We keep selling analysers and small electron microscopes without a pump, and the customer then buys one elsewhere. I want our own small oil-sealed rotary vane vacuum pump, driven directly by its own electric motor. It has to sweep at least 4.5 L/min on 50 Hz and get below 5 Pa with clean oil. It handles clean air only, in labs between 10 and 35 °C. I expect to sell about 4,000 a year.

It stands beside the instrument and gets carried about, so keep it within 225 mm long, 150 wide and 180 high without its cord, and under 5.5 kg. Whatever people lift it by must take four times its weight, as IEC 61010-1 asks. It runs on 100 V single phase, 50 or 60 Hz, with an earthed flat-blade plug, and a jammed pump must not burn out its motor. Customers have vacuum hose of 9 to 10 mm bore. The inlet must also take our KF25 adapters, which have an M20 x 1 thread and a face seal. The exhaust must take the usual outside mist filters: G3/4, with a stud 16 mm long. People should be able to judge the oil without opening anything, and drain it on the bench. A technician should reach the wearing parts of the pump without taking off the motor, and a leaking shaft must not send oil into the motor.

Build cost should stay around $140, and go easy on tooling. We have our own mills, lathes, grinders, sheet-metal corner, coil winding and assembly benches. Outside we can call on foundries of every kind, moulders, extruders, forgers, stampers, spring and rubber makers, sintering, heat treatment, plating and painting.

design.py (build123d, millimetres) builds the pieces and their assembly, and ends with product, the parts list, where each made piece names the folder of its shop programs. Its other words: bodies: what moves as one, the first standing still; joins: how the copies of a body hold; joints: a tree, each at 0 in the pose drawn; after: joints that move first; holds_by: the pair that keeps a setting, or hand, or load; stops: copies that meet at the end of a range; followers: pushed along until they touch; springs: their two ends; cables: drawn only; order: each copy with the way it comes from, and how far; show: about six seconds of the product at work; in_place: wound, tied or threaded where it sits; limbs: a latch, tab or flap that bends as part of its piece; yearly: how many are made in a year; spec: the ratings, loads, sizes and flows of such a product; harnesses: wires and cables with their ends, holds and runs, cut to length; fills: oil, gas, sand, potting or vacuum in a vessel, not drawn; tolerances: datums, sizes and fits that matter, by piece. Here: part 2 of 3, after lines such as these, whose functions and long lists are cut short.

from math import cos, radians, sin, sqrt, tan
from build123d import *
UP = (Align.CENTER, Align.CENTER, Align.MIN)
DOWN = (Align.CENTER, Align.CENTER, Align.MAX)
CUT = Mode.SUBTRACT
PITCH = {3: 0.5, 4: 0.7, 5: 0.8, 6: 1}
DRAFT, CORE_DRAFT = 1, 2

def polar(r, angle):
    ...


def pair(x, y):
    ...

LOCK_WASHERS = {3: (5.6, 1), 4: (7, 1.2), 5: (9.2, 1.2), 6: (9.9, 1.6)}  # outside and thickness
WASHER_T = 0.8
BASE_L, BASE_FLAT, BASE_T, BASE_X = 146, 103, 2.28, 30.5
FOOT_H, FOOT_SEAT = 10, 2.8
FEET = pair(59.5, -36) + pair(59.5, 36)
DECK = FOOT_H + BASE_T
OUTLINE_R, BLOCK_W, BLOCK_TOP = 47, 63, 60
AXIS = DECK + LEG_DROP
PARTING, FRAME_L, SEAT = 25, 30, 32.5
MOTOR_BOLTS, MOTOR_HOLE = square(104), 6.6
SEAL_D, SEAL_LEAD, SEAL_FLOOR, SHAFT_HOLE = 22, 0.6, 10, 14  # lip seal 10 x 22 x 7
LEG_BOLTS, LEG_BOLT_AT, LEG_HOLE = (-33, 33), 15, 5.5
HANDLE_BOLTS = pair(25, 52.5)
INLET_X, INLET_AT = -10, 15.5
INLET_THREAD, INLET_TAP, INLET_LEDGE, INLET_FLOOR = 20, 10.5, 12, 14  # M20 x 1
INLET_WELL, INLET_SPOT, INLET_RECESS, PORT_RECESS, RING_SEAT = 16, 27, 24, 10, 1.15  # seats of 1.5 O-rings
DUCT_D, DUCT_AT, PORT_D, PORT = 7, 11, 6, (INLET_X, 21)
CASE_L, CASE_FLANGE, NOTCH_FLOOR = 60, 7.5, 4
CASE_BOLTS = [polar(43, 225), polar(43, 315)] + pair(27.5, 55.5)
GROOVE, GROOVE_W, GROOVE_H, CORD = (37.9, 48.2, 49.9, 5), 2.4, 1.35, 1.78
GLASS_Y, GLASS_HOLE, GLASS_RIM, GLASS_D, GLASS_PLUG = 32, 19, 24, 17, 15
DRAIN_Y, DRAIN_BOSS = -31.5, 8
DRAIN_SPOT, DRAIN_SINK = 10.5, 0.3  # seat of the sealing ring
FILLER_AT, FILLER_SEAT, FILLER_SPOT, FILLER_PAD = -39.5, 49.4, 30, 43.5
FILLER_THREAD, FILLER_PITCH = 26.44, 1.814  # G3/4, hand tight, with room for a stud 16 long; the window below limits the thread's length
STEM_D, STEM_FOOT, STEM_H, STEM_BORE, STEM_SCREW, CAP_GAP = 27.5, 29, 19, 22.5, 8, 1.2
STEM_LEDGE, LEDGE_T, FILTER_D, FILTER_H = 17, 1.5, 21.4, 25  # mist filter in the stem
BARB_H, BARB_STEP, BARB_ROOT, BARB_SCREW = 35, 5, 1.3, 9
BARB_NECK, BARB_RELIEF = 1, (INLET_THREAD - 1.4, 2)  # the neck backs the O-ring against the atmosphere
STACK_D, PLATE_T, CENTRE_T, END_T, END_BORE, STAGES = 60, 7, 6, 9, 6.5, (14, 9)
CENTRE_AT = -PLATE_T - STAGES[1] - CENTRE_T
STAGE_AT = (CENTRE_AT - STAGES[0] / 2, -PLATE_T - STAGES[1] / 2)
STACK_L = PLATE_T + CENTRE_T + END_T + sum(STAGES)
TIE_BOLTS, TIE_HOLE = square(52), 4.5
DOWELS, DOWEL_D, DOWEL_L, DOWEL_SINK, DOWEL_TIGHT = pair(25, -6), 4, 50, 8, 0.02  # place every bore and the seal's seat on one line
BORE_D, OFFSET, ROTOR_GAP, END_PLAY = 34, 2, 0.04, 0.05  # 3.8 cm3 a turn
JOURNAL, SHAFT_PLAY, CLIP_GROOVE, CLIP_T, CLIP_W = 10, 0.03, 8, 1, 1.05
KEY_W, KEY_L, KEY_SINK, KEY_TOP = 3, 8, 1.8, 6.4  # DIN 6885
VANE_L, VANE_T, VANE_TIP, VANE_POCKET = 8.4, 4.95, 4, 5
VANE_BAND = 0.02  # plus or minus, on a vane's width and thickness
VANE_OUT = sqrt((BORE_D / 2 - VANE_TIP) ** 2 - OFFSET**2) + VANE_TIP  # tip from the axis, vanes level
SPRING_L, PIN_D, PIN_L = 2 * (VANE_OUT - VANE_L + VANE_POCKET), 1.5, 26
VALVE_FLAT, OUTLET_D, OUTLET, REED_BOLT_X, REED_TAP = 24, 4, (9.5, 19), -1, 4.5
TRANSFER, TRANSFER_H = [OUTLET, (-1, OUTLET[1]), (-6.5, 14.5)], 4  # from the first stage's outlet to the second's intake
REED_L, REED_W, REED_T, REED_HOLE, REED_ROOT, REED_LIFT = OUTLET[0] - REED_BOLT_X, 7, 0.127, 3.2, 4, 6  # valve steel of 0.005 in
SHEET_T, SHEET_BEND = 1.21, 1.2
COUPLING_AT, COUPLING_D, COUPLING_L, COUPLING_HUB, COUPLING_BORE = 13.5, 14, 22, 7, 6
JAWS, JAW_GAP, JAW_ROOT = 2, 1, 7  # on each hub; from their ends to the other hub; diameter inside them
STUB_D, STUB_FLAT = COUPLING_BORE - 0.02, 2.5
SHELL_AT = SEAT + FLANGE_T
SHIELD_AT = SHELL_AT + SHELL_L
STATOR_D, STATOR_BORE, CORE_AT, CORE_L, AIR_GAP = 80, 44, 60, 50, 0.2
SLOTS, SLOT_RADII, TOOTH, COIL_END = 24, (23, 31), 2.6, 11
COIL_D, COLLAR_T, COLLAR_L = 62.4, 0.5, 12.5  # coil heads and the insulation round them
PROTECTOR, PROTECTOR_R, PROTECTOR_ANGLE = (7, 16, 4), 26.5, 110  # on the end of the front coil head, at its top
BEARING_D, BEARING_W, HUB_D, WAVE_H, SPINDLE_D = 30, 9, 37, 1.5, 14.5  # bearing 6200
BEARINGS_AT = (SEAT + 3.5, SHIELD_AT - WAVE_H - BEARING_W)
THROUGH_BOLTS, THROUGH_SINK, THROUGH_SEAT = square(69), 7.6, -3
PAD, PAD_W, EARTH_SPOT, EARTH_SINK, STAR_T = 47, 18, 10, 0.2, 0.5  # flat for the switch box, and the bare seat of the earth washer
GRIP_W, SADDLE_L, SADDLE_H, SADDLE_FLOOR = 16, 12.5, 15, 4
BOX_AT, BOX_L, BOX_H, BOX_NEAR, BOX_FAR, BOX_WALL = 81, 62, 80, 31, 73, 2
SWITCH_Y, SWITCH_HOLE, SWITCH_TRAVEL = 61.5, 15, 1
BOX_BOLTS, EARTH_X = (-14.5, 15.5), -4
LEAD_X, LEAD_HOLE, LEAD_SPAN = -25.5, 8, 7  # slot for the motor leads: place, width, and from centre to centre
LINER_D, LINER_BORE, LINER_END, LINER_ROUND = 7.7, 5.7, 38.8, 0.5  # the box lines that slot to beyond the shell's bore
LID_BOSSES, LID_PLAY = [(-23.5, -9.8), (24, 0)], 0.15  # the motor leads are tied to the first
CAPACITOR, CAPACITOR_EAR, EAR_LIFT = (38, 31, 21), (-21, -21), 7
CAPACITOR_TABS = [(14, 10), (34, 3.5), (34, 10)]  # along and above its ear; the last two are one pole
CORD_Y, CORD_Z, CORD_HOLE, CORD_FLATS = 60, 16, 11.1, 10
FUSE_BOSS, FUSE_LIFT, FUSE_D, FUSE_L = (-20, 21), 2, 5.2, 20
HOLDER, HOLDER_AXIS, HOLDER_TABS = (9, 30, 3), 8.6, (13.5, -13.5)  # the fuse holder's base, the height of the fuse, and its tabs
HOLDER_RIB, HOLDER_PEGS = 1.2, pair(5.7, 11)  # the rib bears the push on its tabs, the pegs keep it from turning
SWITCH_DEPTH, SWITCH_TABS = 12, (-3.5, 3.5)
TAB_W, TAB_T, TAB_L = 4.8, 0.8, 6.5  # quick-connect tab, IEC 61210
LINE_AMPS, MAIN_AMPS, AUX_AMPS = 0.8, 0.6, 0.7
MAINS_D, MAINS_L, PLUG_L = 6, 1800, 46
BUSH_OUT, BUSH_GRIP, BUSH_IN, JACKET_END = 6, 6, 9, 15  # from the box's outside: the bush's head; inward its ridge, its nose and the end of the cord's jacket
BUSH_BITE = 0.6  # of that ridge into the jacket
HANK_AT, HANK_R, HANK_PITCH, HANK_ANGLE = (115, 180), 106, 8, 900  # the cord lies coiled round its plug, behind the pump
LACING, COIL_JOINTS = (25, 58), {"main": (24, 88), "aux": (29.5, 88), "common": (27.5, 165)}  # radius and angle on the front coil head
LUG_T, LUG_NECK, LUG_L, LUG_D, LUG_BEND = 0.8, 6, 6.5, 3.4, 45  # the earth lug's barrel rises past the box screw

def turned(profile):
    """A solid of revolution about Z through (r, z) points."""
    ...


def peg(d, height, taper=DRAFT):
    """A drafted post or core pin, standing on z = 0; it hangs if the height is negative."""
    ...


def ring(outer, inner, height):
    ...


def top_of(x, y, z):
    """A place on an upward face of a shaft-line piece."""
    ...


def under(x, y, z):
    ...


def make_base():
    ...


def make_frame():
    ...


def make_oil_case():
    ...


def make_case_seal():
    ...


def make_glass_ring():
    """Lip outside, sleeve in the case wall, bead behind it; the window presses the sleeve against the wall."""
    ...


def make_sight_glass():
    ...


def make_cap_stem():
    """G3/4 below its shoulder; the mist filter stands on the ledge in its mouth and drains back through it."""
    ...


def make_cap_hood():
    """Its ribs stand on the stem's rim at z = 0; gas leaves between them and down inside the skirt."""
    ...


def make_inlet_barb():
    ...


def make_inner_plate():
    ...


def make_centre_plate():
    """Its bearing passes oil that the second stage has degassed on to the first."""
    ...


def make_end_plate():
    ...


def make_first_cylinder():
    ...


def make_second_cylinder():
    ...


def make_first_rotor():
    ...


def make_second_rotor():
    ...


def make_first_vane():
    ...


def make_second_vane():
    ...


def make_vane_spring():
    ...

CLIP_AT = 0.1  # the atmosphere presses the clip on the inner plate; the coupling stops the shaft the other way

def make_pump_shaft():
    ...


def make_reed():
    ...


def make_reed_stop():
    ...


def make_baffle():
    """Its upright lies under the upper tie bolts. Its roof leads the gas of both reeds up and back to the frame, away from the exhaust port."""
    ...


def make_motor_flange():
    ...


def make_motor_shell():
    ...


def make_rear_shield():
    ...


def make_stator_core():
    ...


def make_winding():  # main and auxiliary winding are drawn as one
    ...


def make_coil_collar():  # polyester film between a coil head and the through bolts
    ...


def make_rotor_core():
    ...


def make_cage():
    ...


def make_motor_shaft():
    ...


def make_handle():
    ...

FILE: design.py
def box_body(wall):
    """The box, less a wall all round; its back leans on the motor."""
    with BuildPart() as body:
        with BuildSketch(Plane.XZ.offset(-BOX_FAR)):
            RectangleRounded(BOX_L - 2 * wall, BOX_H - 2 * wall, 2.6 - wall)
        extrude(amount=BOX_FAR - BOX_NEAR, taper=DRAFT)
        with BuildSketch(Plane.YZ):
            Polygon((PAD, -50), (90, -50), (90, 50), (BOX_NEAR - 3, 50), (BOX_NEAR + 3, 31), (PAD, 12), align=None)
            if wall:
                offset(amount=-wall, kind=Kind.INTERSECTION)
        extrude(amount=BOX_L, both=True, mode=Mode.INTERSECT)
    return body.part


SWITCH = Location((0, SWITCH_Y, BOX_H / 2 - (BOX_FAR - SWITCH_Y) * tan(radians(DRAFT))), (DRAFT, 0, 0))
CORD_ENTRY = Location((BOX_L / 2 - (BOX_FAR - CORD_Y) * tan(radians(DRAFT)), CORD_Y, CORD_Z), (0, 0, -DRAFT)) * Rot(Y=90)
LID_SEAT, BOX_FLOOR = BOX_FAR - BOX_WALL, PAD + BOX_WALL
FUSE_SEAT = top_of(FUSE_BOSS[0], BOX_FLOOR + FUSE_LIFT, FUSE_BOSS[1])


def box_windows():
    """What the side cores form: the holes for the switch and for the cord bush."""
    with BuildPart() as cord:
        Cylinder(CORD_HOLE / 2, BOX_WALL, align=DOWN)
        Box(CORD_HOLE, CORD_FLATS, 10, mode=Mode.INTERSECT)
    return [SWITCH * peg(SWITCH_HOLE, -BOX_WALL, 0), CORD_ENTRY * cord.part]


def lead_slot(width, start, end):
    """The way of the motor leads, toward the shaft; their receptacles pass it one by one."""
    with BuildPart() as slot:
        with BuildSketch(under(LEAD_X, start, 0)):
            SlotCenterToCenter(LEAD_SPAN, width, rotation=90)
        extrude(amount=start - end, taper=DRAFT)
    return slot.part


def make_switch_box():
    with BuildPart() as fuse_boss:  # stands on the sloping back
        with Locations(FUSE_SEAT):
            add(peg(6, BOX_NEAR - BOX_FLOOR, -DRAFT))
        with BuildSketch(FUSE_SEAT):
            with Locations((0, HOLDER[1] / 2)):
                Rectangle(HOLDER_RIB, BOX_H / 2, align=(Align.CENTER, Align.MAX))
        extrude(amount=BOX_NEAR - BOX_FLOOR, taper=-0.5)
        with Locations(FUSE_SEAT):
            add(peg(2.4, -7.5, 0.5), mode=CUT)
            with Locations(*[(x, y, HOLDER[2]) for x, y in HOLDER_PEGS]):
                add(peg(2, BOX_NEAR - BOX_FLOOR, -DRAFT))
        add(box_body(BOX_WALL / 2), mode=Mode.INTERSECT)
    with BuildPart() as box:
        add(box_body(0))
        add(box_body(BOX_WALL), mode=CUT)
        with BuildSketch(Plane.XZ.offset(-BOX_FAR)):
            RectangleRounded(BOX_L - 2.4, BOX_H - 2.4, 1.4)
        extrude(amount=BOX_WALL, taper=DRAFT, mode=CUT)
        for (x, z), height in ((LID_BOSSES[0], LID_SEAT - BOX_FLOOR), (LID_BOSSES[1], LID_SEAT - BOX_FLOOR), (CAPACITOR_EAR, EAR_LIFT)):
            with Locations(top_of(x, BOX_FLOOR, z)):
                add(peg(6.2, height))
            with Locations(top_of(x, BOX_FLOOR + height, z)):
                add(peg(2.4, -min(height + 0.5, 9), 0.5), mode=CUT)
        add(fuse_boss.part)
        add(lead_slot(LINER_D, PAD, LINER_END))  # lines the shell's slot
        bore = add(lead_slot(LINER_BORE, BOX_FLOOR, LINER_END), mode=CUT)
        fillet([edge for edge in box.edges().filter_by(Plane.XZ) if bore.distance_to(edge @ 0.5) < 0.01], LINER_ROUND)
        with BuildSketch(Plane.XZ.offset(-BOX_FLOOR)):
            with Locations(*[(x, 0) for x in BOX_BOLTS]):
                Circle(TIE_HOLE / 2)
            with Locations((EARTH_X + 4.5, 0)):
                RectangleRounded(19, 10, 2)
        extrude(amount=BOX_WALL, mode=CUT)
        add(box_windows(), mode=CUT)
    return box.part


def make_box_lid():
    with BuildPart() as lid:
        with BuildSketch(Plane.XZ.offset(-BOX_FAR)):
            RectangleRounded(BOX_L - 2.4 - 2 * LID_PLAY, BOX_H - 2.4 - 2 * LID_PLAY, 1.3)
            with Locations(*LID_BOSSES):
                Circle(3.2 / 2, mode=CUT)
        extrude(amount=BOX_WALL)
    return lid.part


# Bought parts
def make_cap_screw(d, length):
    with BuildPart() as screw:
        Cylinder({4: 7, 5: 8.5, 6: 10}[d] / 2, d, align=UP)
        chamfer(screw.edges().sort_by(Axis.Z)[-1], d / 10)
        with BuildSketch(Plane.XY.offset(d)):
            RegularPolygon((d - 1) / 2, 6, major_radius=False)
        extrude(amount=-0.55 * d, mode=CUT)
        Cylinder(d / 2, length, align=DOWN)
    return screw.part


def make_pan_screw(d, length):
    head, high = {2.9: (5.5, 2.4), 3: (5.6, 2.4), 4: (8, 3.1)}[d]
    with BuildPart() as screw:
        Cylinder(head / 2, high, align=UP)
        fillet(screw.edges().sort_by(Axis.Z)[-1], high / 2)
        with Locations((0, 0, high), Location((0, 0, high), 90)):
            Box(0.9 * d, d / 5, high, mode=CUT)
        Cylinder(d / 2, length, align=DOWN)
    return screw.part


def make_drain_plug():
    with BuildPart() as plug:
        add(turned([(0, 0), (5, 0), (5.8, 0.5), (5.8, 3.5), (5, 4), (0, 4)]))
        with BuildSketch():
            RegularPolygon(5, 6, major_radius=False, rotation=30)
        extrude(amount=4, mode=Mode.INTERSECT)
        Cylinder(3, 8, align=DOWN)
    return plug.part


def make_lock_washer(d):
    """Pressed flat."""
    return ring(LOCK_WASHERS[d][0], d + 0.1, LOCK_WASHERS[d][1])


def make_o_ring(bore, cord):
    return Torus((bore + cord) / 2, cord / 2)


def make_lip_seal():
    return turned([(10.6, 0), (11, 0.7), (11, 6.3), (10.6, 7), (9.4, 7), (9.3, 2), (7.1, 2), (7.1, 3.9), (7.9, 4.6), (7.1, 6.6), (6.6, 6.6), (4.98, 5), (6.4, 2), (6.5, 0)])


def make_clip():
    with BuildPart() as clip:
        with BuildSketch():
            Circle(8)
            Circle(CLIP_GROOVE / 2, mode=CUT)
            Polygon((0, 3.2), (0, -3.2), (9, -4.2), (9, 4.2), align=None, mode=CUT)
        extrude(amount=CLIP_T)
    return clip.part


def make_key():
    with BuildPart() as key:
        with BuildSketch():
            SlotOverall(KEY_L, KEY_W, rotation=90)
        extrude(amount=KEY_W)
    return key.part


def make_mesh(d, height):  # wire mesh drawn as a grid
    with BuildPart() as mesh:
        with BuildSketch():
            Circle(d / 2)
            with Locations(*[place for place in GridLocations(1.8, 1.8, 9, 9) if place.position.length < d / 2 - 2]):
                Rectangle(1.4, 1.4, mode=CUT)
        extrude(amount=height)
    return mesh.part


def sectors(count, start):
    """Jaws of a hub, or teeth of the spider: together they fill the circle."""
    half = 45 / JAWS
    with BuildSketch() as teeth:
        with PolarLocations(0, count, start):
            Polygon((0, 0), polar(COUPLING_D, -half), polar(COUPLING_D, half), align=None)
        Circle(COUPLING_D / 2, mode=Mode.INTERSECT)
    return teeth.sketch


def make_coupling_hub():
    with BuildPart() as hub:
        add(ring(COUPLING_D, COUPLING_BORE, COUPLING_HUB))
        with BuildSketch(Plane.XY.offset(COUPLING_HUB)):
            add(sectors(JAWS, 0))
            Circle(JAW_ROOT / 2, mode=CUT)
        extrude(amount=COUPLING_L - 2 * COUPLING_HUB - JAW_GAP)
        with Locations(top_of(0, 0, COUPLING_HUB / 2)):
            Cylinder(3 / 2, COUPLING_D, align=UP, mode=CUT)
    return hub.part


def make_spider():
    half = COUPLING_L / 2 - COUPLING_HUB
    with BuildPart() as spider:
        extrude(sectors(2 * JAWS, 90 / JAWS), half - JAW_GAP, both=True)
        Cylinder(JAW_ROOT / 2 - 0.2, 2 * half)
    return spider.part


def make_set_screw():
    with BuildPart() as screw:
        Cylinder(3 / 2, 4, align=DOWN)
        chamfer(screw.edges().sort_by(Axis.Z)[0], 0.36)
        with BuildSketch():
            RegularPolygon(1.5 / 2, 6, major_radius=False)
        extrude(amount=-1.56, mode=CUT)
    return screw.part


def make_dowel():
    with BuildPart() as dowel:
        Cylinder(DOWEL_D / 2, DOWEL_L, align=UP)
        chamfer(dowel.edges().filter_by(GeomType.CIRCLE), 0.4)
    return dowel.part


def make_fuse_holder():
    with BuildPart() as holder:
        Box(*HOLDER, align=UP)
        Hole(3.2 / 2)
        for way in (-1, 1):
            with BuildSketch(Plane.XZ.offset(way * (FUSE_L / 2 - 2.5))):  # a clip
                with Locations((0, HOLDER_AXIS)):
                    Circle(FUSE_D / 2 + 0.5)
                    Rectangle(3, HOLDER_AXIS - 1, align=(Align.CENTER, Align.MAX))
                    Circle(FUSE_D / 2, mode=CUT)
                    Rectangle(FUSE_D - 0.8, FUSE_D, align=(Align.CENTER, Align.MIN), mode=CUT)
            extrude(amount=2, both=True)
        with Locations(*[(0, y, HOLDER[2]) for y in HOLDER_TABS]):
            Box(TAB_W, TAB_T, TAB_L, align=UP)
    return holder.part


def make_foot():
    return turned([(2.15, 0), (10, 0), (8.6, 1 - FOOT_H), (7.6, -FOOT_H), (4.5, -FOOT_H), (4.5, -FOOT_SEAT), (2.15, -FOOT_SEAT)])


def make_wave_washer():
    wave = (WAVE_H - 0.4) / 2
    rims = [Edge.make_spline([(*polar(r, a), wave + wave * cos(radians(3 * a))) for a in range(0, 360, 10)], periodic=True) for r in (12.35, 14.8)]
    return extrude(Face.make_surface_from_curves(*rims), 0.4, (0, 0, 1))


def make_switch():
    r = SWITCH_HOLE / 2 - 0.1
    with BuildPart() as switch:
        add(turned([(0, -2), (5.1, -2), (5.1, 1.8), (8, 1.8), (9, 1), (9, 0), (r, 0), (r, -SWITCH_DEPTH), (0, -SWITCH_DEPTH)]))
        with BuildSketch(Plane.XZ):
            Polygon((-r - 0.8, -BOX_WALL - 0.05), (-r + 0.5, -7), (r - 0.5, -7), (r + 0.8, -BOX_WALL - 0.05), align=None)
        extrude(amount=2, both=True)  # wings that snap behind the wall
        with Locations(*[(0, y, -SWITCH_DEPTH) for y in SWITCH_TABS]):
            Box(TAB_W, TAB_T, TAB_L, align=DOWN)
    return switch.part


def make_button():
    return turned([(0, SWITCH_TRAVEL - 2), (5, SWITCH_TRAVEL - 2), (5, 2.6), (4.6, 3), (3.9, 3), (3.5, 2.4), (0, 2.4)])


def make_capacitor():
    """The underside of its ear lies at the origin."""
    length, height, thick = CAPACITOR
    with BuildPart() as capacitor:
        with Locations((5 + length / 2, 0, -EAR_LIFT)):
            Box(length, height, thick, align=UP)
        with BuildSketch():
            SlotCenterPoint((3, 0), (0, 0), 8)
            Circle(3.2 / 2, mode=CUT)
        extrude(amount=2.5)
        with Locations(*[(x, -height / 2, z) for x, z in CAPACITOR_TABS]):
            Box(TAB_W, TAB_L, TAB_T, align=(Align.CENTER, Align.MAX, Align.CENTER))
    return capacitor.part


LUG_TAIL = Pos(LUG_NECK, 0, 0) * Rot(Y=-LUG_BEND)
LUG_MOUTH = LUG_TAIL * Pos(LUG_L, 0, LUG_D / 2) * Rot(Y=90)


def make_earth_lug():
    with BuildPart() as lug:
        with BuildSketch():
            Circle(4)
            Rectangle(LUG_NECK, 3, align=(Align.MIN, Align.CENTER))
            Circle(4.3 / 2, mode=CUT)
        extrude(amount=LUG_T)
        with BuildSketch(LUG_TAIL):
            Rectangle(2.5, 3, align=(Align.MIN, Align.CENTER))
        extrude(amount=LUG_T)
        with Locations(LUG_MOUTH):
            add(ring(LUG_D, 1.8, -5))
    return lug.part


def cord_bush(mode):
    """One side of the bush's split; the strap between the two is left off."""
    with BuildPart() as bush:
        add(turned([(MAINS_D / 2, 0), (5.45, 0), (5.45, -2.5), (6.05, -2.5), (4.65, -BUSH_IN), (MAINS_D / 2, -BUSH_IN)]))
        Box(20, CORD_FLATS - 0.2, 20, mode=Mode.INTERSECT)
        add(ring(14.1, MAINS_D, BUSH_OUT))
        Box(20, CORD_FLATS + 2.4, 20, mode=Mode.INTERSECT)
        Box(10, MAINS_D + 0.2, 20, align=(Align.MAX, Align.CENTER, Align.CENTER), mode=mode)
    return bush.part


def make_cord_bush():  # the cord is laid in from the side
    return cord_bush(CUT)


def make_bush_keeper():  # the box's hole holds it shut on the cord
    with BuildPart() as keeper:
        add(cord_bush(Mode.INTERSECT))
        with Locations((BUSH_BITE - MAINS_D / 2, 0, -BUSH_GRIP)):
            Box(1, MAINS_D - 1, 2, align=(Align.MAX, Align.CENTER, Align.CENTER))
    return keeper.part


def make_plug():
    """NEMA 5-15P; body and blades are drawn as one."""
    with BuildPart() as plug:
        with BuildSketch():
            RectangleRounded(26, 27, 8)
        extrude(amount=26, taper=8)
        add(peg(12, PLUG_L, 2.5))
        with Locations(*pair(6.35, 5.2)):
            Box(1.5, 6.35, 17.5, align=DOWN)
        with Locations((0, -6.7)):
            Cylinder(2.4, 20.6, align=DOWN)
    return plug.part


def at(station, x=0, y=0):
    """The place of a shaft-line piece."""
    return Location(Plane((station, x, AXIS + y), x_dir=(0, 1, 0), z_dir=(1, 0, 0)))


FLIP = Rot(X=180)
BOX = Pos(BOX_AT, 0, AXIS)
INLET = Pos(INLET_AT, INLET_X, AXIS + BLOCK_TOP)
FILLER = Pos(FILLER_AT, 0, AXIS + FILLER_SEAT)
REEDS = [Pos(z, REED_BOLT_X, AXIS + VALVE_FLAT) * Rot(Z=90) for z in STAGE_AT]
VANES = [[at(z) * Rot(Z=way) * Pos(X=VANE_OUT) for way in (0, 180)] for z in STAGE_AT]
HUBS = [at(COUPLING_AT), at(COUPLING_AT + COUPLING_L) * Rot(Z=-90) * Rot(Y=180)]
FUSE_HOLDER = BOX * FUSE_SEAT
EARTH = BOX * top_of(EARTH_X, PAD - EARTH_SINK, 0)
CAPACITOR_SEAT = BOX * top_of(CAPACITOR_EAR[0], BOX_FLOOR + EAR_LIFT, CAPACITOR_EAR[1])
COIL_FACE = at(CORE_AT - COIL_END)
PROTECTOR_SEAT = COIL_FACE * Rot(Z=PROTECTOR_ANGLE) * Pos(X=PROTECTOR_R)
PLUG = Pos(140, 128, 13.5) * Rot(X=90) * Rot(Y=-90)  # lies behind the motor

if __name__ == "__main__":
    foot, foot_screw, key, dowel, hub, set_screw = make_foot(), make_pan_screw(4, 5), make_key(), make_dowel(), make_coupling_hub(), make_set_screw()
    m4x12, m4x55, m4x90, m5x10, m6x20 = (make_cap_screw(*size) for size in ((4, 12), (4, 55), (4, 90), (5, 10), (6, 20)))
    first_vane, second_vane, spring, pin = make_first_vane(), make_second_vane(), make_vane_spring(), Cylinder(PIN_D / 2, PIN_L, align=UP)
    reed, stop, reed_screw, tapping_screw, box_screw = make_reed(), make_reed_stop(), make_pan_screw(3, 6), make_pan_screw(2.9, 9.5), make_pan_screw(4, 10)
    inner_ring, outer_ring = ring(16.4, JOURNAL, BEARING_W), ring(BEARING_D, 17, BEARING_W)
    lock_m3, lock_m4, lock_m5, lock_m6 = (make_lock_washer(d) for d in LOCK_WASHERS)
    washer, lock = ring(9, 4.3, WASHER_T), {d: thickness for d, (_, thickness) in LOCK_WASHERS.items()}
    handle_bolt, collar = FRAME_L + SADDLE_FLOOR, make_coil_collar()
    assembly = Compound(children=[
        at(0) * make_frame(),  # Frame-1
        Pos(BASE_X, 0, DECK) * make_base(),  # Base-1
        *[Pos(LEG_BOLT_AT, y, FOOT_H) * FLIP * lock_m5 for y in LEG_BOLTS],  # Base lock washer
        *[Pos(LEG_BOLT_AT, y, FOOT_H - lock[5]) * FLIP * m5x10 for y in LEG_BOLTS],  # Base screw
        *[Pos(BASE_X + x, y, FOOT_H) * foot for x, y in FEET],  # Foot
        *[Pos(BASE_X + x, y, FOOT_H - FOOT_SEAT) * FLIP * foot_screw for x, y in FEET],  # Foot screw
        at(0) * make_oil_case(),  # Oil case-1
        at(-GROOVE_H / 2) * make_case_seal(),  # Case seal-1
        *[at(-NOTCH_FLOOR, x, y) * FLIP * lock_m4 for x, y in CASE_BOLTS],  # Case lock washer
        *[at(-NOTCH_FLOOR - lock[4], x, y) * FLIP * m4x12 for x, y in CASE_BOLTS],  # Case screw
        at(-CASE_L, 0, GLASS_Y) * FLIP * make_glass_ring(),  # Glass ring-1
        at(-CASE_L - 0.8, 0, GLASS_Y) * FLIP * make_sight_glass(),  # Sight glass-1
        at(DRAIN_SINK - CASE_L, 0, DRAIN_Y) * FLIP * ring(10, 6.2, 1),  # Drain washer-1
        at(DRAIN_SINK - CASE_L - 1, 0, DRAIN_Y) * FLIP * make_drain_plug(),  # Drain plug-1
        FILLER * Pos(Z=CAP_GAP / 2) * make_o_ring(26, 1.5),  # Cap O-ring-1
        FILLER * Pos(Z=CAP_GAP) * make_cap_stem(),  # Cap stem-1
        FILLER * Pos(Z=CAP_GAP + LEDGE_T - STEM_SCREW) * make_mesh(FILTER_D, FILTER_H),  # Mist filter-1
        FILLER * Pos(Z=CAP_GAP + STEM_H) * make_cap_hood(),  # Cap hood-1
        INLET * Pos(Z=-INLET_LEDGE) * make_mesh(INLET_THREAD - 1.4, 0.5),  # Strainer-1
        INLET * Pos(Z=-RING_SEAT / 2) * make_o_ring(INLET_THREAD, 1.5),  # Inlet O-ring-1
        INLET * Rot(Z=27) * make_inlet_barb(),  # Inlet barb-1
        at(SEAL_FLOOR) * FLIP * make_lip_seal(),  # Shaft seal-1
        at(RING_SEAT / 2, *PORT) * make_o_ring(7, 1.5),  # Port O-ring-1
        *[at(DOWEL_SINK - DOWEL_L, x, y) * dowel for x, y in DOWELS],  # Dowel
        at(-PLATE_T) * make_inner_plate(),  # Inner plate-1
        at(STAGE_AT[0]) * make_first_cylinder(),  # First cylinder-1
        at(CENTRE_AT) * make_centre_plate(),  # Centre plate-1
        at(STAGE_AT[1]) * make_second_cylinder(),  # Second cylinder-1
        at(-STACK_L) * make_end_plate(),  # End plate-1
        at(-STACK_L) * make_baffle(),  # Baffle-1
        *[at(-STACK_L - SHEET_T * (y > 0), x, y) * FLIP * lock_m4 for x, y in TIE_BOLTS],  # Tie lock washer
        *[at(-STACK_L - SHEET_T * (y > 0) - lock[4], x, y) * FLIP * m4x55 for x, y in TIE_BOLTS],  # Tie bolt
        at(0) * make_pump_shaft(),  # Pump shaft-1
        at(CLIP_AT) * make_clip(),  # Shaft clip-1
        *[at(z) * top_of(0, JOURNAL / 2 - KEY_SINK, 0) * key for z in STAGE_AT],  # Key
        at(STAGE_AT[0]) * make_first_rotor(),  # First rotor-1
        at(STAGE_AT[1]) * make_second_rotor(),  # Second rotor-1
        *[place * first_vane for place in VANES[0]],  # First vane
        *[place * second_vane for place in VANES[1]],  # Second vane
        *[at(z, -SPRING_L / 2) * Rot(Y=90) * spring for z in STAGE_AT],  # Vane spring
        *[at(z, SPRING_L / 2 - PIN_L) * Rot(Y=90) * pin for z in STAGE_AT],  # Guide pin
        *[place * reed for place in REEDS],  # Reed
        *[place * Pos(Z=REED_T) * stop for place in REEDS],  # Reed stop
        *[place * Pos(Z=REED_T + SHEET_T) * lock_m3 for place in REEDS],  # Reed lock washer
        *[place * Pos(Z=REED_T + SHEET_T + lock[3]) * reed_screw for place in REEDS],  # Reed screw
        *[place * hub for place in HUBS],  # Coupling hub
        *[place * top_of(0, STUB_FLAT + 4, COUPLING_HUB / 2) * set_screw for place in HUBS],  # Set screw
        at(COUPLING_AT + COUPLING_L / 2) * make_spider(),  # Coupling spider-1
        at(SEAT) * make_motor_flange(),  # Motor flange-1
        at(SHELL_AT) * make_motor_shell(),  # Motor shell-1
        at(SHIELD_AT) * make_rear_shield(),  # Rear shield-1
        *[at(SHIELD_AT + THROUGH_SEAT, x, y) * lock_m4 for x, y in THROUGH_BOLTS],  # Through lock washer
        *[at(SHIELD_AT + THROUGH_SEAT + lock[4], x, y) * m4x90 for x, y in THROUGH_BOLTS],  # Through bolt
        *[at(SHELL_AT, x, y) * lock_m6 for x, y in MOTOR_BOLTS],  # Motor lock washer
        *[at(SHELL_AT + lock[6], x, y) * m6x20 for x, y in MOTOR_BOLTS],  # Motor screw
        at(CORE_AT) * make_stator_core(),  # Stator core-1
        at(CORE_AT) * make_winding(),  # Winding-1
        *[at(z) * collar for z in (CORE_AT - COLLAR_L, CORE_AT + CORE_L)],  # Coil collar
        PROTECTOR_SEAT * Box(*PROTECTOR, align=DOWN),  # Thermal protector-1
        at(CORE_AT) * make_rotor_core(),  # Rotor core-1
        at(CORE_AT) * make_cage(),  # Cage-1
        at(0) * make_motor_shaft(),  # Motor shaft-1
        *[at(z) * inner_ring for z in BEARINGS_AT],  # Bearing inner ring
        *[at(z) * outer_ring for z in BEARINGS_AT],  # Bearing outer ring
        at(SHIELD_AT - WAVE_H) * make_wave_washer(),  # Wave washer-1
        Pos(FRAME_L, 0, AXIS + BLOCK_TOP) * make_handle(),  # Handle-1
        *[at(handle_bolt, x, y) * washer for x, y in HANDLE_BOLTS],  # Handle washer
        *[at(handle_bolt + WASHER_T, x, y) * lock_m4 for x, y in HANDLE_BOLTS],  # Handle lock washer
        *[at(handle_bolt + WASHER_T + lock[4], x, y) * m4x12 for x, y in HANDLE_BOLTS],  # Handle screw
        BOX * make_switch_box(),  # Switch box-1
        BOX * make_box_lid(),  # Box lid-1
        *[BOX * top_of(x, BOX_FLOOR, 0) * washer for x in BOX_BOLTS],  # Box washer
        *[BOX * top_of(x, BOX_FLOOR + WASHER_T, 0) * lock_m4 for x in BOX_BOLTS],  # Box lock washer
        *[BOX * top_of(x, BOX_FLOOR + WASHER_T + lock[4], 0) * box_screw for x in BOX_BOLTS],  # Box screw
        *[BOX * top_of(x, BOX_FAR, z) * tapping_screw for x, z in LID_BOSSES],  # Lid screw
        EARTH * ring(8, 4.3, STAR_T),  # Earth toothed washer-1
        EARTH * Pos(Z=STAR_T) * make_earth_lug(),  # Earth lug-1
        EARTH * Pos(Z=STAR_T + LUG_T) * lock_m4,  # Earth lock washer-1
        EARTH * Pos(Z=STAR_T + LUG_T + lock[4]) * make_pan_screw(4, 8),  # Earth screw-1
        CAPACITOR_SEAT * make_capacitor(),  # Capacitor-1
        CAPACITOR_SEAT * Pos(Z=2.5) * tapping_screw,  # Capacitor screw-1
        BOX * SWITCH * make_switch(),  # Switch-1
        BOX * SWITCH * make_button(),  # Button-1
        BOX * CORD_ENTRY * make_cord_bush(),  # Cord bush-1
        BOX * CORD_ENTRY * make_bush_keeper(),  # Cord bush keeper-1
        FUSE_HOLDER * make_fuse_holder(),  # Fuse holder-1
        FUSE_HOLDER * Pos(Z=HOLDER[2]) * tapping_screw,  # Fuse holder screw-1
        FUSE_HOLDER * Pos(Z=HOLDER_AXIS) * Rot(X=90) * Cylinder(FUSE_D / 2, FUSE_L),  # Fuse-1
        PLUG * make_plug(),  # Plug-1
    ])


def made(folder, material, finish, **more):
    return {"folder": folder, "material": material, "finish": finish, **more}


def bought(name, material, finish, grams, **more):
    return {"bought": name, "material": material, "finish": finish, "grams": grams, **more}


def copies(name, count):
    return [f"{name}-{k + 1}" for k in range(count)]


def put(names, way, travel=30):
    return {"put": [names] if isinstance(names, str) else names, "from": way, "travel": travel}


def thread(male, d, pitch, start, end):
    return [{"male": male, "d": d, "pitch": pitch, "from": start, "to": end}]


def point(place, *offset):
    return [round(c, 2) for c in (place * Pos(*offset)).position]


def heading(place, way):
    return [round(c, 3) for c in (place * Pos(*way)).position - place.position]


def end(copy, by, place, out, **more):
    return {"on": copy, "by": by, "at": point(place), "out": heading(place, out), **more}


def flag(copy, tab, side, after):
    """An insulated flag receptacle on a tab that stands along Z; its wire leaves on that side of X."""
    return end(copy, "flag 4.8", tab * Pos(side * TAB_W / 3, 0, TAB_L / 2 + 0.5), (side, 0, 0), row=heading(tab, ABOVE), after=after)


def passing(place, along, **more):
    return {**more, "at": point(place), "along": heading(place, along)}


def led(*offsets):
    """Where the fitter leads a wire, from the box's middle on the shaft line."""
    return [point(BOX, *offset) for offset in offsets]


def on_coil(r, angle, lift=1.3):
    """A place before the front coil head; its Y runs round the coil."""
    return COIL_FACE * Rot(Z=angle) * Pos(r, 0, -lift)


def stage(name, k):
    """Builds one stage onto the shaft."""
    return [put(f"Key-{k}", ABOVE), put(f"{name} rotor-1", FORE, 50), put(f"Vane spring-{k}", FAR, 45), put(f"Guide pin-{k}", FAR, 45),
            put(f"{name} vane-1", FAR), put(f"{name} vane-2", NEAR), put(f"{name} cylinder-1", FORE, 50)]


FORE, AFT, NEAR, FAR, ABOVE, BELOW = [-1, 0, 0], [1, 0, 0], [0, -1, 0], [0, 1, 0], [0, 0, 1], [0, 0, -1]
BLUE, BLACK = "#8ea4e6 paint", "#2c2e3a paint"
VANE_JOINTS = [(f"{name.lower()} vane {k}", name, k, way, z) for name, z in zip(("First", "Second"), STAGE_AT) for k, way in ((1, 1), (2, -1))]
VANE_RANGE = [round(BORE_D / 2 + way * OFFSET - VANE_OUT, 3) for way in (-1, 1)]
FUSE_IN, FUSE_OUT = (FUSE_HOLDER * Pos(0, y, HOLDER[2]) for y in HOLDER_TABS)
SWITCH_IN, SWITCH_OUT = (BOX * SWITCH * Pos(0, y, -SWITCH_DEPTH) * FLIP for y in SWITCH_TABS)
AUX_TAB, MAIN_TAB, NEUTRAL_TAB = (CAPACITOR_SEAT * under(x, -CAPACITOR[1] / 2, z) for x, z in CAPACITOR_TABS)
PROTECTOR_IN, PROTECTOR_OUT = (PROTECTOR_SEAT * Pos(-1.5, way * PROTECTOR[1] / 2, -PROTECTOR[2] / 2) for way in (-1, 1))
PLUG_TAIL, BUSH = PLUG * Pos(Z=PLUG_L), BOX * CORD_ENTRY
HANK = [point(Pos(HANK_AT), *polar(HANK_R - HANK_PITCH * angle / 360, angle), MAINS_D / 2) for angle in range(HANK_ANGLE, -1, -30)]
CORD_WAY = Edge.make_spline([point(PLUG_TAIL), *HANK, point(BUSH, 0, 0, BUSH_OUT)], [heading(PLUG_TAIL, ABOVE), heading(BUSH, BELOW)], scale=False)
CORD_POINTS = [[round(c, 1) for c in (x, y, max(z, MAINS_D / 2))] for x, y, z in (CORD_WAY @ (k / 120) for k in range(1, 120))]
INTAKES = [[z + side * 2, x, AXIS + y] for z, side, (x, y) in zip(STAGE_AT, (1, -1), (PORT, TRANSFER[-1]))]
IN_VACUUM = ["Inlet barb-1", "Inlet O-ring-1", "Strainer-1", "Frame-1", "Port O-ring-1", "Inner plate-1", "Centre plate-1", "End plate-1", "Pump shaft-1",
             *(f"{name} {piece}" for name in ("First", "Second") for piece in ("cylinder-1", "rotor-1", "vane-1", "vane-2")),
             *(copy for name in ("Key", "Vane spring", "Guide pin", "Reed") for copy in copies(name, 2))]
IN_OIL = ["Oil case-1", "Case seal-1", "Shaft seal-1", "Glass ring-1", "Sight glass-1", "Drain plug-1", "Drain washer-1", "Baffle-1",
          "Cap stem-1", "Cap hood-1", "Cap O-ring-1", "Mist filter-1", "Shaft clip-1", *copies("Tie bolt", 4), *copies("Tie lock washer", 4),
          *(copy for name in ("Dowel", "Reed stop", "Reed screw", "Reed lock washer") for copy in copies(name, 2))]

product = {
    "name": "Direct-drive oil-sealed rotary vane vacuum pump",
    "yearly": 4000,
    "pieces": {
        # The machined frame goes out to have its pores sealed with resin and is leak-tested before it is painted
        "Frame": made("frame", "aluminium A380", BLUE, threads=thread(False, INLET_THREAD, 1, [INLET_X, BLOCK_TOP, INLET_AT], [INLET_X, BLOCK_TOP - INLET_TAP, INLET_AT])),
        "Base": made("base", "steel DC01", BLUE),
        "Oil case": made("oil_case", "aluminium A380", BLUE, threads=thread(False, FILLER_THREAD, FILLER_PITCH, [0, FILLER_SEAT, FILLER_AT], [0, FILLER_PAD, FILLER_AT])),

        "Glass ring": made("glass_ring", "rubber NBR", "black rubber"),
        "Sight glass": made("sight_glass", "PSU", "clear"),
        "Cap stem": made("cap_stem", "PP", "white plastic", threads=thread(True, FILLER_THREAD, FILLER_PITCH, [0, 0, 0], [0, 0, -STEM_SCREW])),
        "Cap hood": made("cap_hood", "PP", "white plastic"),
        "Inlet barb": made("inlet_barb", "brass C360", "chrome", threads=thread(True, INLET_THREAD, 1, [0, 0, -BARB_NECK - BARB_RELIEF[1]], [0, 0, -BARB_SCREW])),
        "Inner plate": made("inner_plate", "cast iron", "cast iron"),
        "Centre plate": made("centre_plate", "cast iron", "cast iron"),
        "End plate": made("end_plate", "cast iron", "cast iron"),
        "First cylinder": made("first_cylinder", "cast iron", "cast iron"),
        "Second cylinder": made("second_cylinder", "cast iron", "cast iron"),
        "Pump shaft": made("pump_shaft", "alloy steel 42CrMo4", "bright steel"),
        "First rotor": made("first_rotor", "alloy steel 42CrMo4", "bright steel"),
        "Second rotor": made("second_rotor", "alloy steel 42CrMo4", "bright steel"),
        "First vane": made("first_vane", "phenolic laminate", "#7a4a22 plastic"),
        "Second vane": made("second_vane", "phenolic laminate", "#7a4a22 plastic"),
        "Vane spring": made("vane_spring", "spring steel", "bright steel"),
        "Reed": made("reed", "stainless spring steel 301", "stainless steel", flexible=True),
        "Reed stop": made("reed_stop", "steel DC01", "bright steel"),
        "Baffle": made("baffle", "steel DC01", "bright steel"),
        "Motor flange": made("motor_flange", "aluminium A380", BLACK),
        "Motor shell": made("motor_shell", "aluminium 6063-T6", BLACK),
        "Rear shield": made("rear_shield", "aluminium A380", BLACK),
        "Stator core": made("stator_core", "electrical steel M400-50A", "dark grey steel"),
        "Winding": made("winding", "copper winding", "copper"),
        "Coil collar": made("coil_collar", "insulation winding", "white plastic"),
        "Rotor core": made("rotor_core", "electrical steel M400-50A", "dark grey steel"),
        "Cage": made("cage", "aluminium A380", "aluminium"),
        "Motor shaft": made("motor_shaft", "steel C45", "bright steel"),
        "Handle": made("handle", "PA6-GF30", "#1c2029 plastic"),
        "Switch box": made("switch_box", "PC-ABS V0", "#2c2e3a plastic"),
        "Box lid": made("box_lid", "PC-ABS V0", "#2c2e3a plastic"),
        **{name: {"bought": size, "finish": "zinc steel"} for name, size in {
            "Base screw": "ISO4762 M5x10", "Foot screw": "ISO7045 M4x5", "Case screw": "ISO4762 M4x12", "Tie bolt": "ISO4762 M4x55",
            "Reed screw": "ISO7045 M3x6", "Through bolt": "ISO4762 M4x90", "Motor screw": "ISO4762 M6x20", "Handle screw": "ISO4762 M4x12",
            "Handle washer": "ISO7089 M4", "Box washer": "ISO7089 M4", "Box screw": "ISO7045 M4x10", "Earth screw": "ISO7045 M4x8", "Lid screw": "TAPPING 2.9x9.5",
            "Capacitor screw": "TAPPING 2.9x9.5", "Fuse holder screw": "TAPPING 2.9x9.5"}.items()},
        **{name: {"bought": size} for name, size in {
            "Guide pin": "ISO2338 1.5x26", "Dowel": "ISO2338 4x50", "Set screw": "ISO4026 M3x4", "Shaft clip": "DIN6799 8",
            "Bearing inner ring": "BEARING 6200", "Bearing outer ring": "BEARING 6200"}.items()},  # greased; the front one is a 6200-2RS with rubbing seals, the rear one is shielded
        "Drain plug": {"bought": "ISO4017 M6x8", "finish": "nickel"},
        **{name: {"bought": size, "material": "rubber NBR"} for name, size in {
            "Cap O-ring": "ORING 26x1.5", "Inlet O-ring": "ORING 20x1.5", "Port O-ring": "ORING 7x1.5"}.items()},
        "Case seal": bought("O-ring 82.3 x 1.78, NBR", "rubber NBR", "black rubber", 0.8),
        "Shaft seal": bought("rotary shaft seal 10 x 22 x 7, type A, nbr", "rubber NBR", "black rubber", 4.6),
        "Drain washer": bought("flat sealing ring DIN 7603 6 x 10 x 1, copper", "copper", "copper", 0.4),
        "Strainer": bought("wire mesh filter disc 18.6, stainless", "stainless steel 304", "stainless steel", 0.5),
        "Mist filter": bought("knitted wire mesh filter pad 21.4 x 25, stainless", "stainless steel 304", "stainless steel", 3),
        "Coupling hub": bought("hub for jaw coupling 7, 14 x 22, bore 6", "aluminium", "aluminium", 3,
                               threads=thread(False, 3, PITCH[3], [0, COUPLING_D / 2, COUPLING_HUB / 2], [0, COUPLING_BORE / 2, COUPLING_HUB / 2])),
        "Coupling spider": bought("spider for jaw coupling 7, 98 Shore A, 2 N m", "polyurethane rubber", "red rubber", 0.7),
        "Key": bought("parallel key DIN6885 A 3 x 3 x 8, steel C45", "steel C45", "bright steel", 0.5),
        "Foot": bought("rubber foot 20 x 10, screw hole M4, 9 kg", "rubber", "black rubber", 3.2),
        **{f"{name} lock washer": bought("spring lock washer M4, DIN 7980", "zinc steel", "zinc steel", 0.2) for name in ("Case", "Tie", "Through", "Handle", "Box", "Earth")},
        "Earth toothed washer": bought("serrated lock washer M4, DIN 6798 A", "zinc steel", "zinc steel", 0.2),
        "Reed lock washer": bought("spring lock washer M3, DIN 7980", "zinc steel", "zinc steel", 0.1),
        "Base lock washer": bought("spring lock washer M5, DIN 127 B", "zinc steel", "zinc steel", 0.4),
        "Motor lock washer": bought("spring lock washer M6, DIN 7980", "zinc steel", "zinc steel", 0.6),
        "Wave washer": bought("wave spring washer for bearing 6200, 29.6 x 24.7 x 0.4, 45 N", "spring steel", "bright steel", 0.7, flexible=True),
        "Thermal protector": bought("bimetal thermal protector 130 C, self-holding at 100 V, 250 V 3 A", "sleeved steel", "white plastic", 2),
        "Capacitor": bought("motor run capacitor 10 uF 250 V, 38 x 31 x 21, one single and one double tab 4.8", "abs filled with film and resin", "black plastic", 35),
        "Switch": bought("latching push switch, hole 15, on-off, tabs 4.8, 3 A 250 V", "pa6", "#2c2e3a plastic", 3),
        "Button": bought("latching push switch, hole 15, on-off, tabs 4.8, 3 A 250 V", "pc", "#2c2e3a plastic", 0.4),
        "Earth lug": bought("bare crimp ring terminal M4, bent 45 degrees, 0.5-1.5 mm2", "copper, tinned", "tin", 0.6),
        "Cord bush": bought("split strain relief bushing with keeper, hole 11.1 x 10, round cord 6", "pa6", "black plastic", 0.9),
        "Cord bush keeper": bought("split strain relief bushing with keeper, hole 11.1 x 10, round cord 6", "pa6", "black plastic", 0.3),
        "Fuse holder": bought("chassis fuse holder for 5 x 20, tabs 4.8, 6.3 A 250 V", "pbt with tinned bronze clips", "black plastic", 2.5),
        "Fuse": bought("time-lag fuse T 2 A 250 V, 5 x 20", "ceramic with nickel caps", "white plastic", 1),
        "Plug": bought("earthed flat-blade mains plug 125 V 10 A, moulded on a three-core cord of 0.75 mm2", "pvc", "black plastic", 27),
    },
    "tolerances": {f"{name} vane": {"general": "ISO 2768-mK", "datums": [[-VANE_TIP, 0, -half], [-VANE_TIP, -VANE_T / 2, 0]],
                                    "features": [{"at": place, "place": VANE_BAND} for place in ([-VANE_TIP, 0, half], [-VANE_TIP, VANE_T / 2, 0])]}
                   for name, half in zip(("First", "Second"), ((width - END_PLAY) / 2 for width in STAGES))},
    "bodies": {
        "frame": ["Frame-1"],
        "shaft": ["Pump shaft-1", "First rotor-1", "Second rotor-1", "Shaft clip-1", "Coupling spider-1", "Motor shaft-1", "Rotor core-1", "Cage-1",
                  *(copy for name in ("Key", "Coupling hub", "Set screw", "Vane spring", "Bearing inner ring") for copy in copies(name, 2))],
        "first vane 1": ["First vane-1", "Guide pin-1"], "first vane 2": ["First vane-2"],  # a pin rides with its vanes, and pushes out one that sticks
        "second vane 1": ["Second vane-1", "Guide pin-2"], "second vane 2": ["Second vane-2"],
        "button": ["Button-1"],
    },
    "joins": [
        ["Shaft seal-1", "Frame-1", "press"], ["Glass ring-1", "Oil case-1", "press"], ["Sight glass-1", "Glass ring-1", "press"],
        ["Cap hood-1", "Cap stem-1", "weld"],  # ultrasonic
        *[[copy, "Frame-1", "press"] for copy in copies("Dowel", 2)],
        ["Stator core-1", "Motor shell-1", "press"],  # the shell is heated and shrunk on in a jig that clocks the bolt holes
        ["Winding-1", "Stator core-1", "glue"],  # wedged in its slots and varnished
        *[[copy, "Winding-1", "glue"] for copy in ("Thermal protector-1", *copies("Coil collar", 2))],  # laced on and varnished with it
        ["Cage-1", "Rotor core-1", "overmould"],  # die cast through the core
        ["Rotor core-1", "Motor shaft-1", "press"],
        *[[copy, "Motor shaft-1", "press"] for copy in copies("Bearing inner ring", 2)],
        ["Shaft clip-1", "Pump shaft-1", "snap"], ["Fuse-1", "Fuse holder-1", "snap"],
        ["Strainer-1", "Frame-1", "rests"], ["Mist filter-1", "Cap stem-1", "rests"], ["Switch-1", "Switch box-1", "snap"],
        ["Cord bush-1", "Switch box-1", "snap"], ["Cord bush keeper-1", "Switch box-1", "snap"],
    ],
    "joints": [
        {"name": "shaft", "type": "hinge", "on": "frame", "moves": "shaft", "at": [0, 0, AXIS], "axis": AFT},
        *[{"name": body, "type": "slide", "on": "shaft", "moves": body, "at": [z, way * VANE_OUT, AXIS], "axis": [0, way, 0], "range": VANE_RANGE}
          for body, _, _, way, z in VANE_JOINTS],
        {"name": "button", "type": "slide", "on": "frame", "moves": "button", "at": list((BOX * SWITCH).position), "axis": list(-Plane(SWITCH).z_dir),
         "range": [0, SWITCH_TRAVEL], "holds_by": ["Button-1", "Switch-1"]},
    ],
    "followers": [{"joint": body, "between": [f"{name} vane-{k}", f"{name} cylinder-1"], "toward": 1} for body, name, k, _, _ in VANE_JOINTS],
    "springs": [*[{"copy": f"Vane spring-{k}", "from": [f"{name} vane 2", [z, -SPRING_L / 2, AXIS]], "to": [f"{name} vane 1", [z, SPRING_L / 2, AXIS]]}
                  for k, (name, z) in enumerate(zip(("first", "second"), STAGE_AT), 1)],
                # The wave washer presses on the rear bearing's outer ring, which slides in its seat; it is drawn at its working height
                {"copy": "Wave washer-1", "from": ["frame", [SHIELD_AT, 0, AXIS]], "to": ["frame", [SHIELD_AT - WAVE_H, 0, AXIS]]}],
    "limbs": [{"name": f"reed {k}", "of": f"Reed-{k}", "box": [[REED_ROOT, -REED_W, -1], [REED_L + REED_W, REED_W, 1]],
               "at": [z, REED_BOLT_X + REED_ROOT, AXIS + VALVE_FLAT + REED_T], "axis": AFT, "range": [0, REED_LIFT]} for k, z in enumerate(STAGE_AT, 1)],
    "stops": [{"joint": "button", "at": SWITCH_TRAVEL, "between": ["Button-1", "Switch-1"]},
              *[{"joint": f"reed {k}", "at": REED_LIFT, "between": [f"reed {k}", f"Reed stop-{k}"]} for k in (1, 2)]],
    # Live runs through fuse, switch and protector to both windings; the main one returns to neutral, the auxiliary one through the capacitor
    "harnesses": [
        {"name": "Protector lead", "after": "Thermal protector-1",
         "ends": {"protector out": end("Thermal protector-1", "lead", PROTECTOR_OUT, (0, 1, 0)),
                  "common": end("Winding-1", "solder", on_coil(*COIL_JOINTS["common"]), (0, -1, 0))},
         "runs": [{"via": ["protector out", 18, "common"], "cover": "white sleeve"}],
         "wires": [["COMMON", "protector out.1", "common.1", "0.5 mm2 black silicone", LINE_AMPS]]},
        # The leads are soldered to the coil ends, sleeved in glass silk, bound to the coil head with glass tape and varnished with it.
        # They lie in the stator's bore while the shell goes on, and are drawn out through its slot before the flange shuts it.
        {"name": "Motor leads", "after": "Coil collar-1",
         "ends": {"protector in": end("Thermal protector-1", "lead", PROTECTOR_IN, (0, -1, 0)),
                  **{name: end("Winding-1", "solder", on_coil(*COIL_JOINTS[name]), (0, -1, 0)) for name in ("main", "aux")},
                  "switch out": flag("Switch-1", SWITCH_OUT, -1, "Switch-1"),
                  "capacitor main": flag("Capacitor-1", MAIN_TAB, -1, "Capacitor screw-1"),
                  "capacitor aux": flag("Capacitor-1", AUX_TAB, -1, "Capacitor screw-1")},
         "holds": {"lacing": passing(on_coil(*LACING, 2.5), (0, -1, 0), by="tape", on="Winding-1"),
                   "tie": passing(BOX * Pos(LID_BOSSES[0][0] - 0.5, BOX_FLOOR + 5.5, LID_BOSSES[0][1] + 5.3), FAR, tie="Switch box-1", after="Box screw-1")},  # to the lid's boss
         "runs": [["protector in", 17, "lacing"],
                  {"via": ["main", 12, "lacing"], "cover": "white sleeve"}, {"via": ["aux", 15, "lacing"], "cover": "white sleeve"},
                  {"via": ["lacing", 55, *led((-37, 21, 15), (-37, 28, 12), (-34, 33, 9), (-29, 35.5, 5), (-26, 39, 1), (LEAD_X, 46, -3)), "tie"], "cover": "white sleeve"},
                  ["tie", 50, *led((-21, 61, -2), (-12, 63, 5), (-12, 64, 18)), "switch out"],
                  ["tie", 42, *led((-19, 62, -1), (-6, 60, 3)), "capacitor main"],
                  ["tie", 22, "capacitor aux"]],
         "wires": [["L SWITCHED", "switch out.1", "protector in.1", "0.5 mm2 black silicone", LINE_AMPS],
                   ["N", "capacitor main.1", "main.1", "0.5 mm2 white silicone", MAIN_AMPS],
                   ["AUX", "capacitor aux.1", "aux.1", "0.5 mm2 red silicone", AUX_AMPS]]},
        {"name": "Fuse link", "after": "Switch-1",
         "ends": {"fuse out": flag("Fuse holder-1", FUSE_OUT, 1, "Switch-1"), "switch in": flag("Switch-1", SWITCH_IN, 1, "Switch-1")},
         "runs": [["fuse out", 55, *led((-8, 52, 33), (0, 44, 31), (10, 45, 27), (13, 53, 25)), "switch in"]],
         "wires": [["L FUSED", "fuse out.1", "switch in.1", "0.5 mm2 brown silicone", LINE_AMPS]]},
        # The crimped ends pass the box's hole; then the bush is shut round the jacket and pressed in.
        # The earth core lies in a loop, and is the last to go taut if the cord slips.
        {"name": "Mains cord", "after": "Plug-1",
         "ends": {"plug": end("Plug-1", "mould", PLUG_TAIL, ABOVE),
                  "strip": passing(BUSH * Pos(Z=-JACKET_END), BELOW, by="strip"),
                  "fuse in": flag("Fuse holder-1", FUSE_IN, 1, "Earth screw-1"),
                  "neutral": flag("Capacitor-1", NEUTRAL_TAB, -1, "Capacitor screw-1"),
                  "earth": end("Earth screw-1", "ring M4", EARTH * Pos(Z=STAR_T) * LUG_MOUTH, ABOVE, drawn="Earth lug-1", after="Earth lug-1")},
         "holds": {"bush": passing(BUSH * Pos(Z=-BUSH_GRIP), BELOW, by="Cord bush-1", after="Cord bush-1")},
         "runs": [{"via": ["plug", MAINS_L, *CORD_POINTS, "bush"], "dressed": True},  # coiled by hand
                  ["bush", JACKET_END - BUSH_GRIP, "strip"],
                  ["strip", 35, *led((0, 56, 11)), "fuse in"], ["strip", 37, *led((8, 63, 14), (1, 67, 9), (0, 67, 2)), "neutral"],
                  ["strip", 80, *led((7.5, 61, 23), (14, 59, 31), (23, 54, 25), (20, 54, 11), (12, 57, 3)), "earth"]],
         "cables": [{"kind": "3x0.75 mains cord", "d": MAINS_D, "from": "plug", "to": "strip",
                     "cores": [["L", "1", "1", "black", LINE_AMPS], ["N", "2", "2", "white", LINE_AMPS], ["PE", "3", "3", "green-yellow"]]}],
         "wires": [["L", "strip.1", "fuse in.1", "0.75 mm2 black", LINE_AMPS], ["N", "strip.2", "neutral.1", "0.75 mm2 white", LINE_AMPS],
                   ["PE", "strip.3", "earth.1", "0.75 mm2 green-yellow"]]},
    ],
    "fills": [{"in": "Oil case-1", "of": "mineral oil", "litres": 0.085}],  # ISO VG 22, to the middle of the window when warm
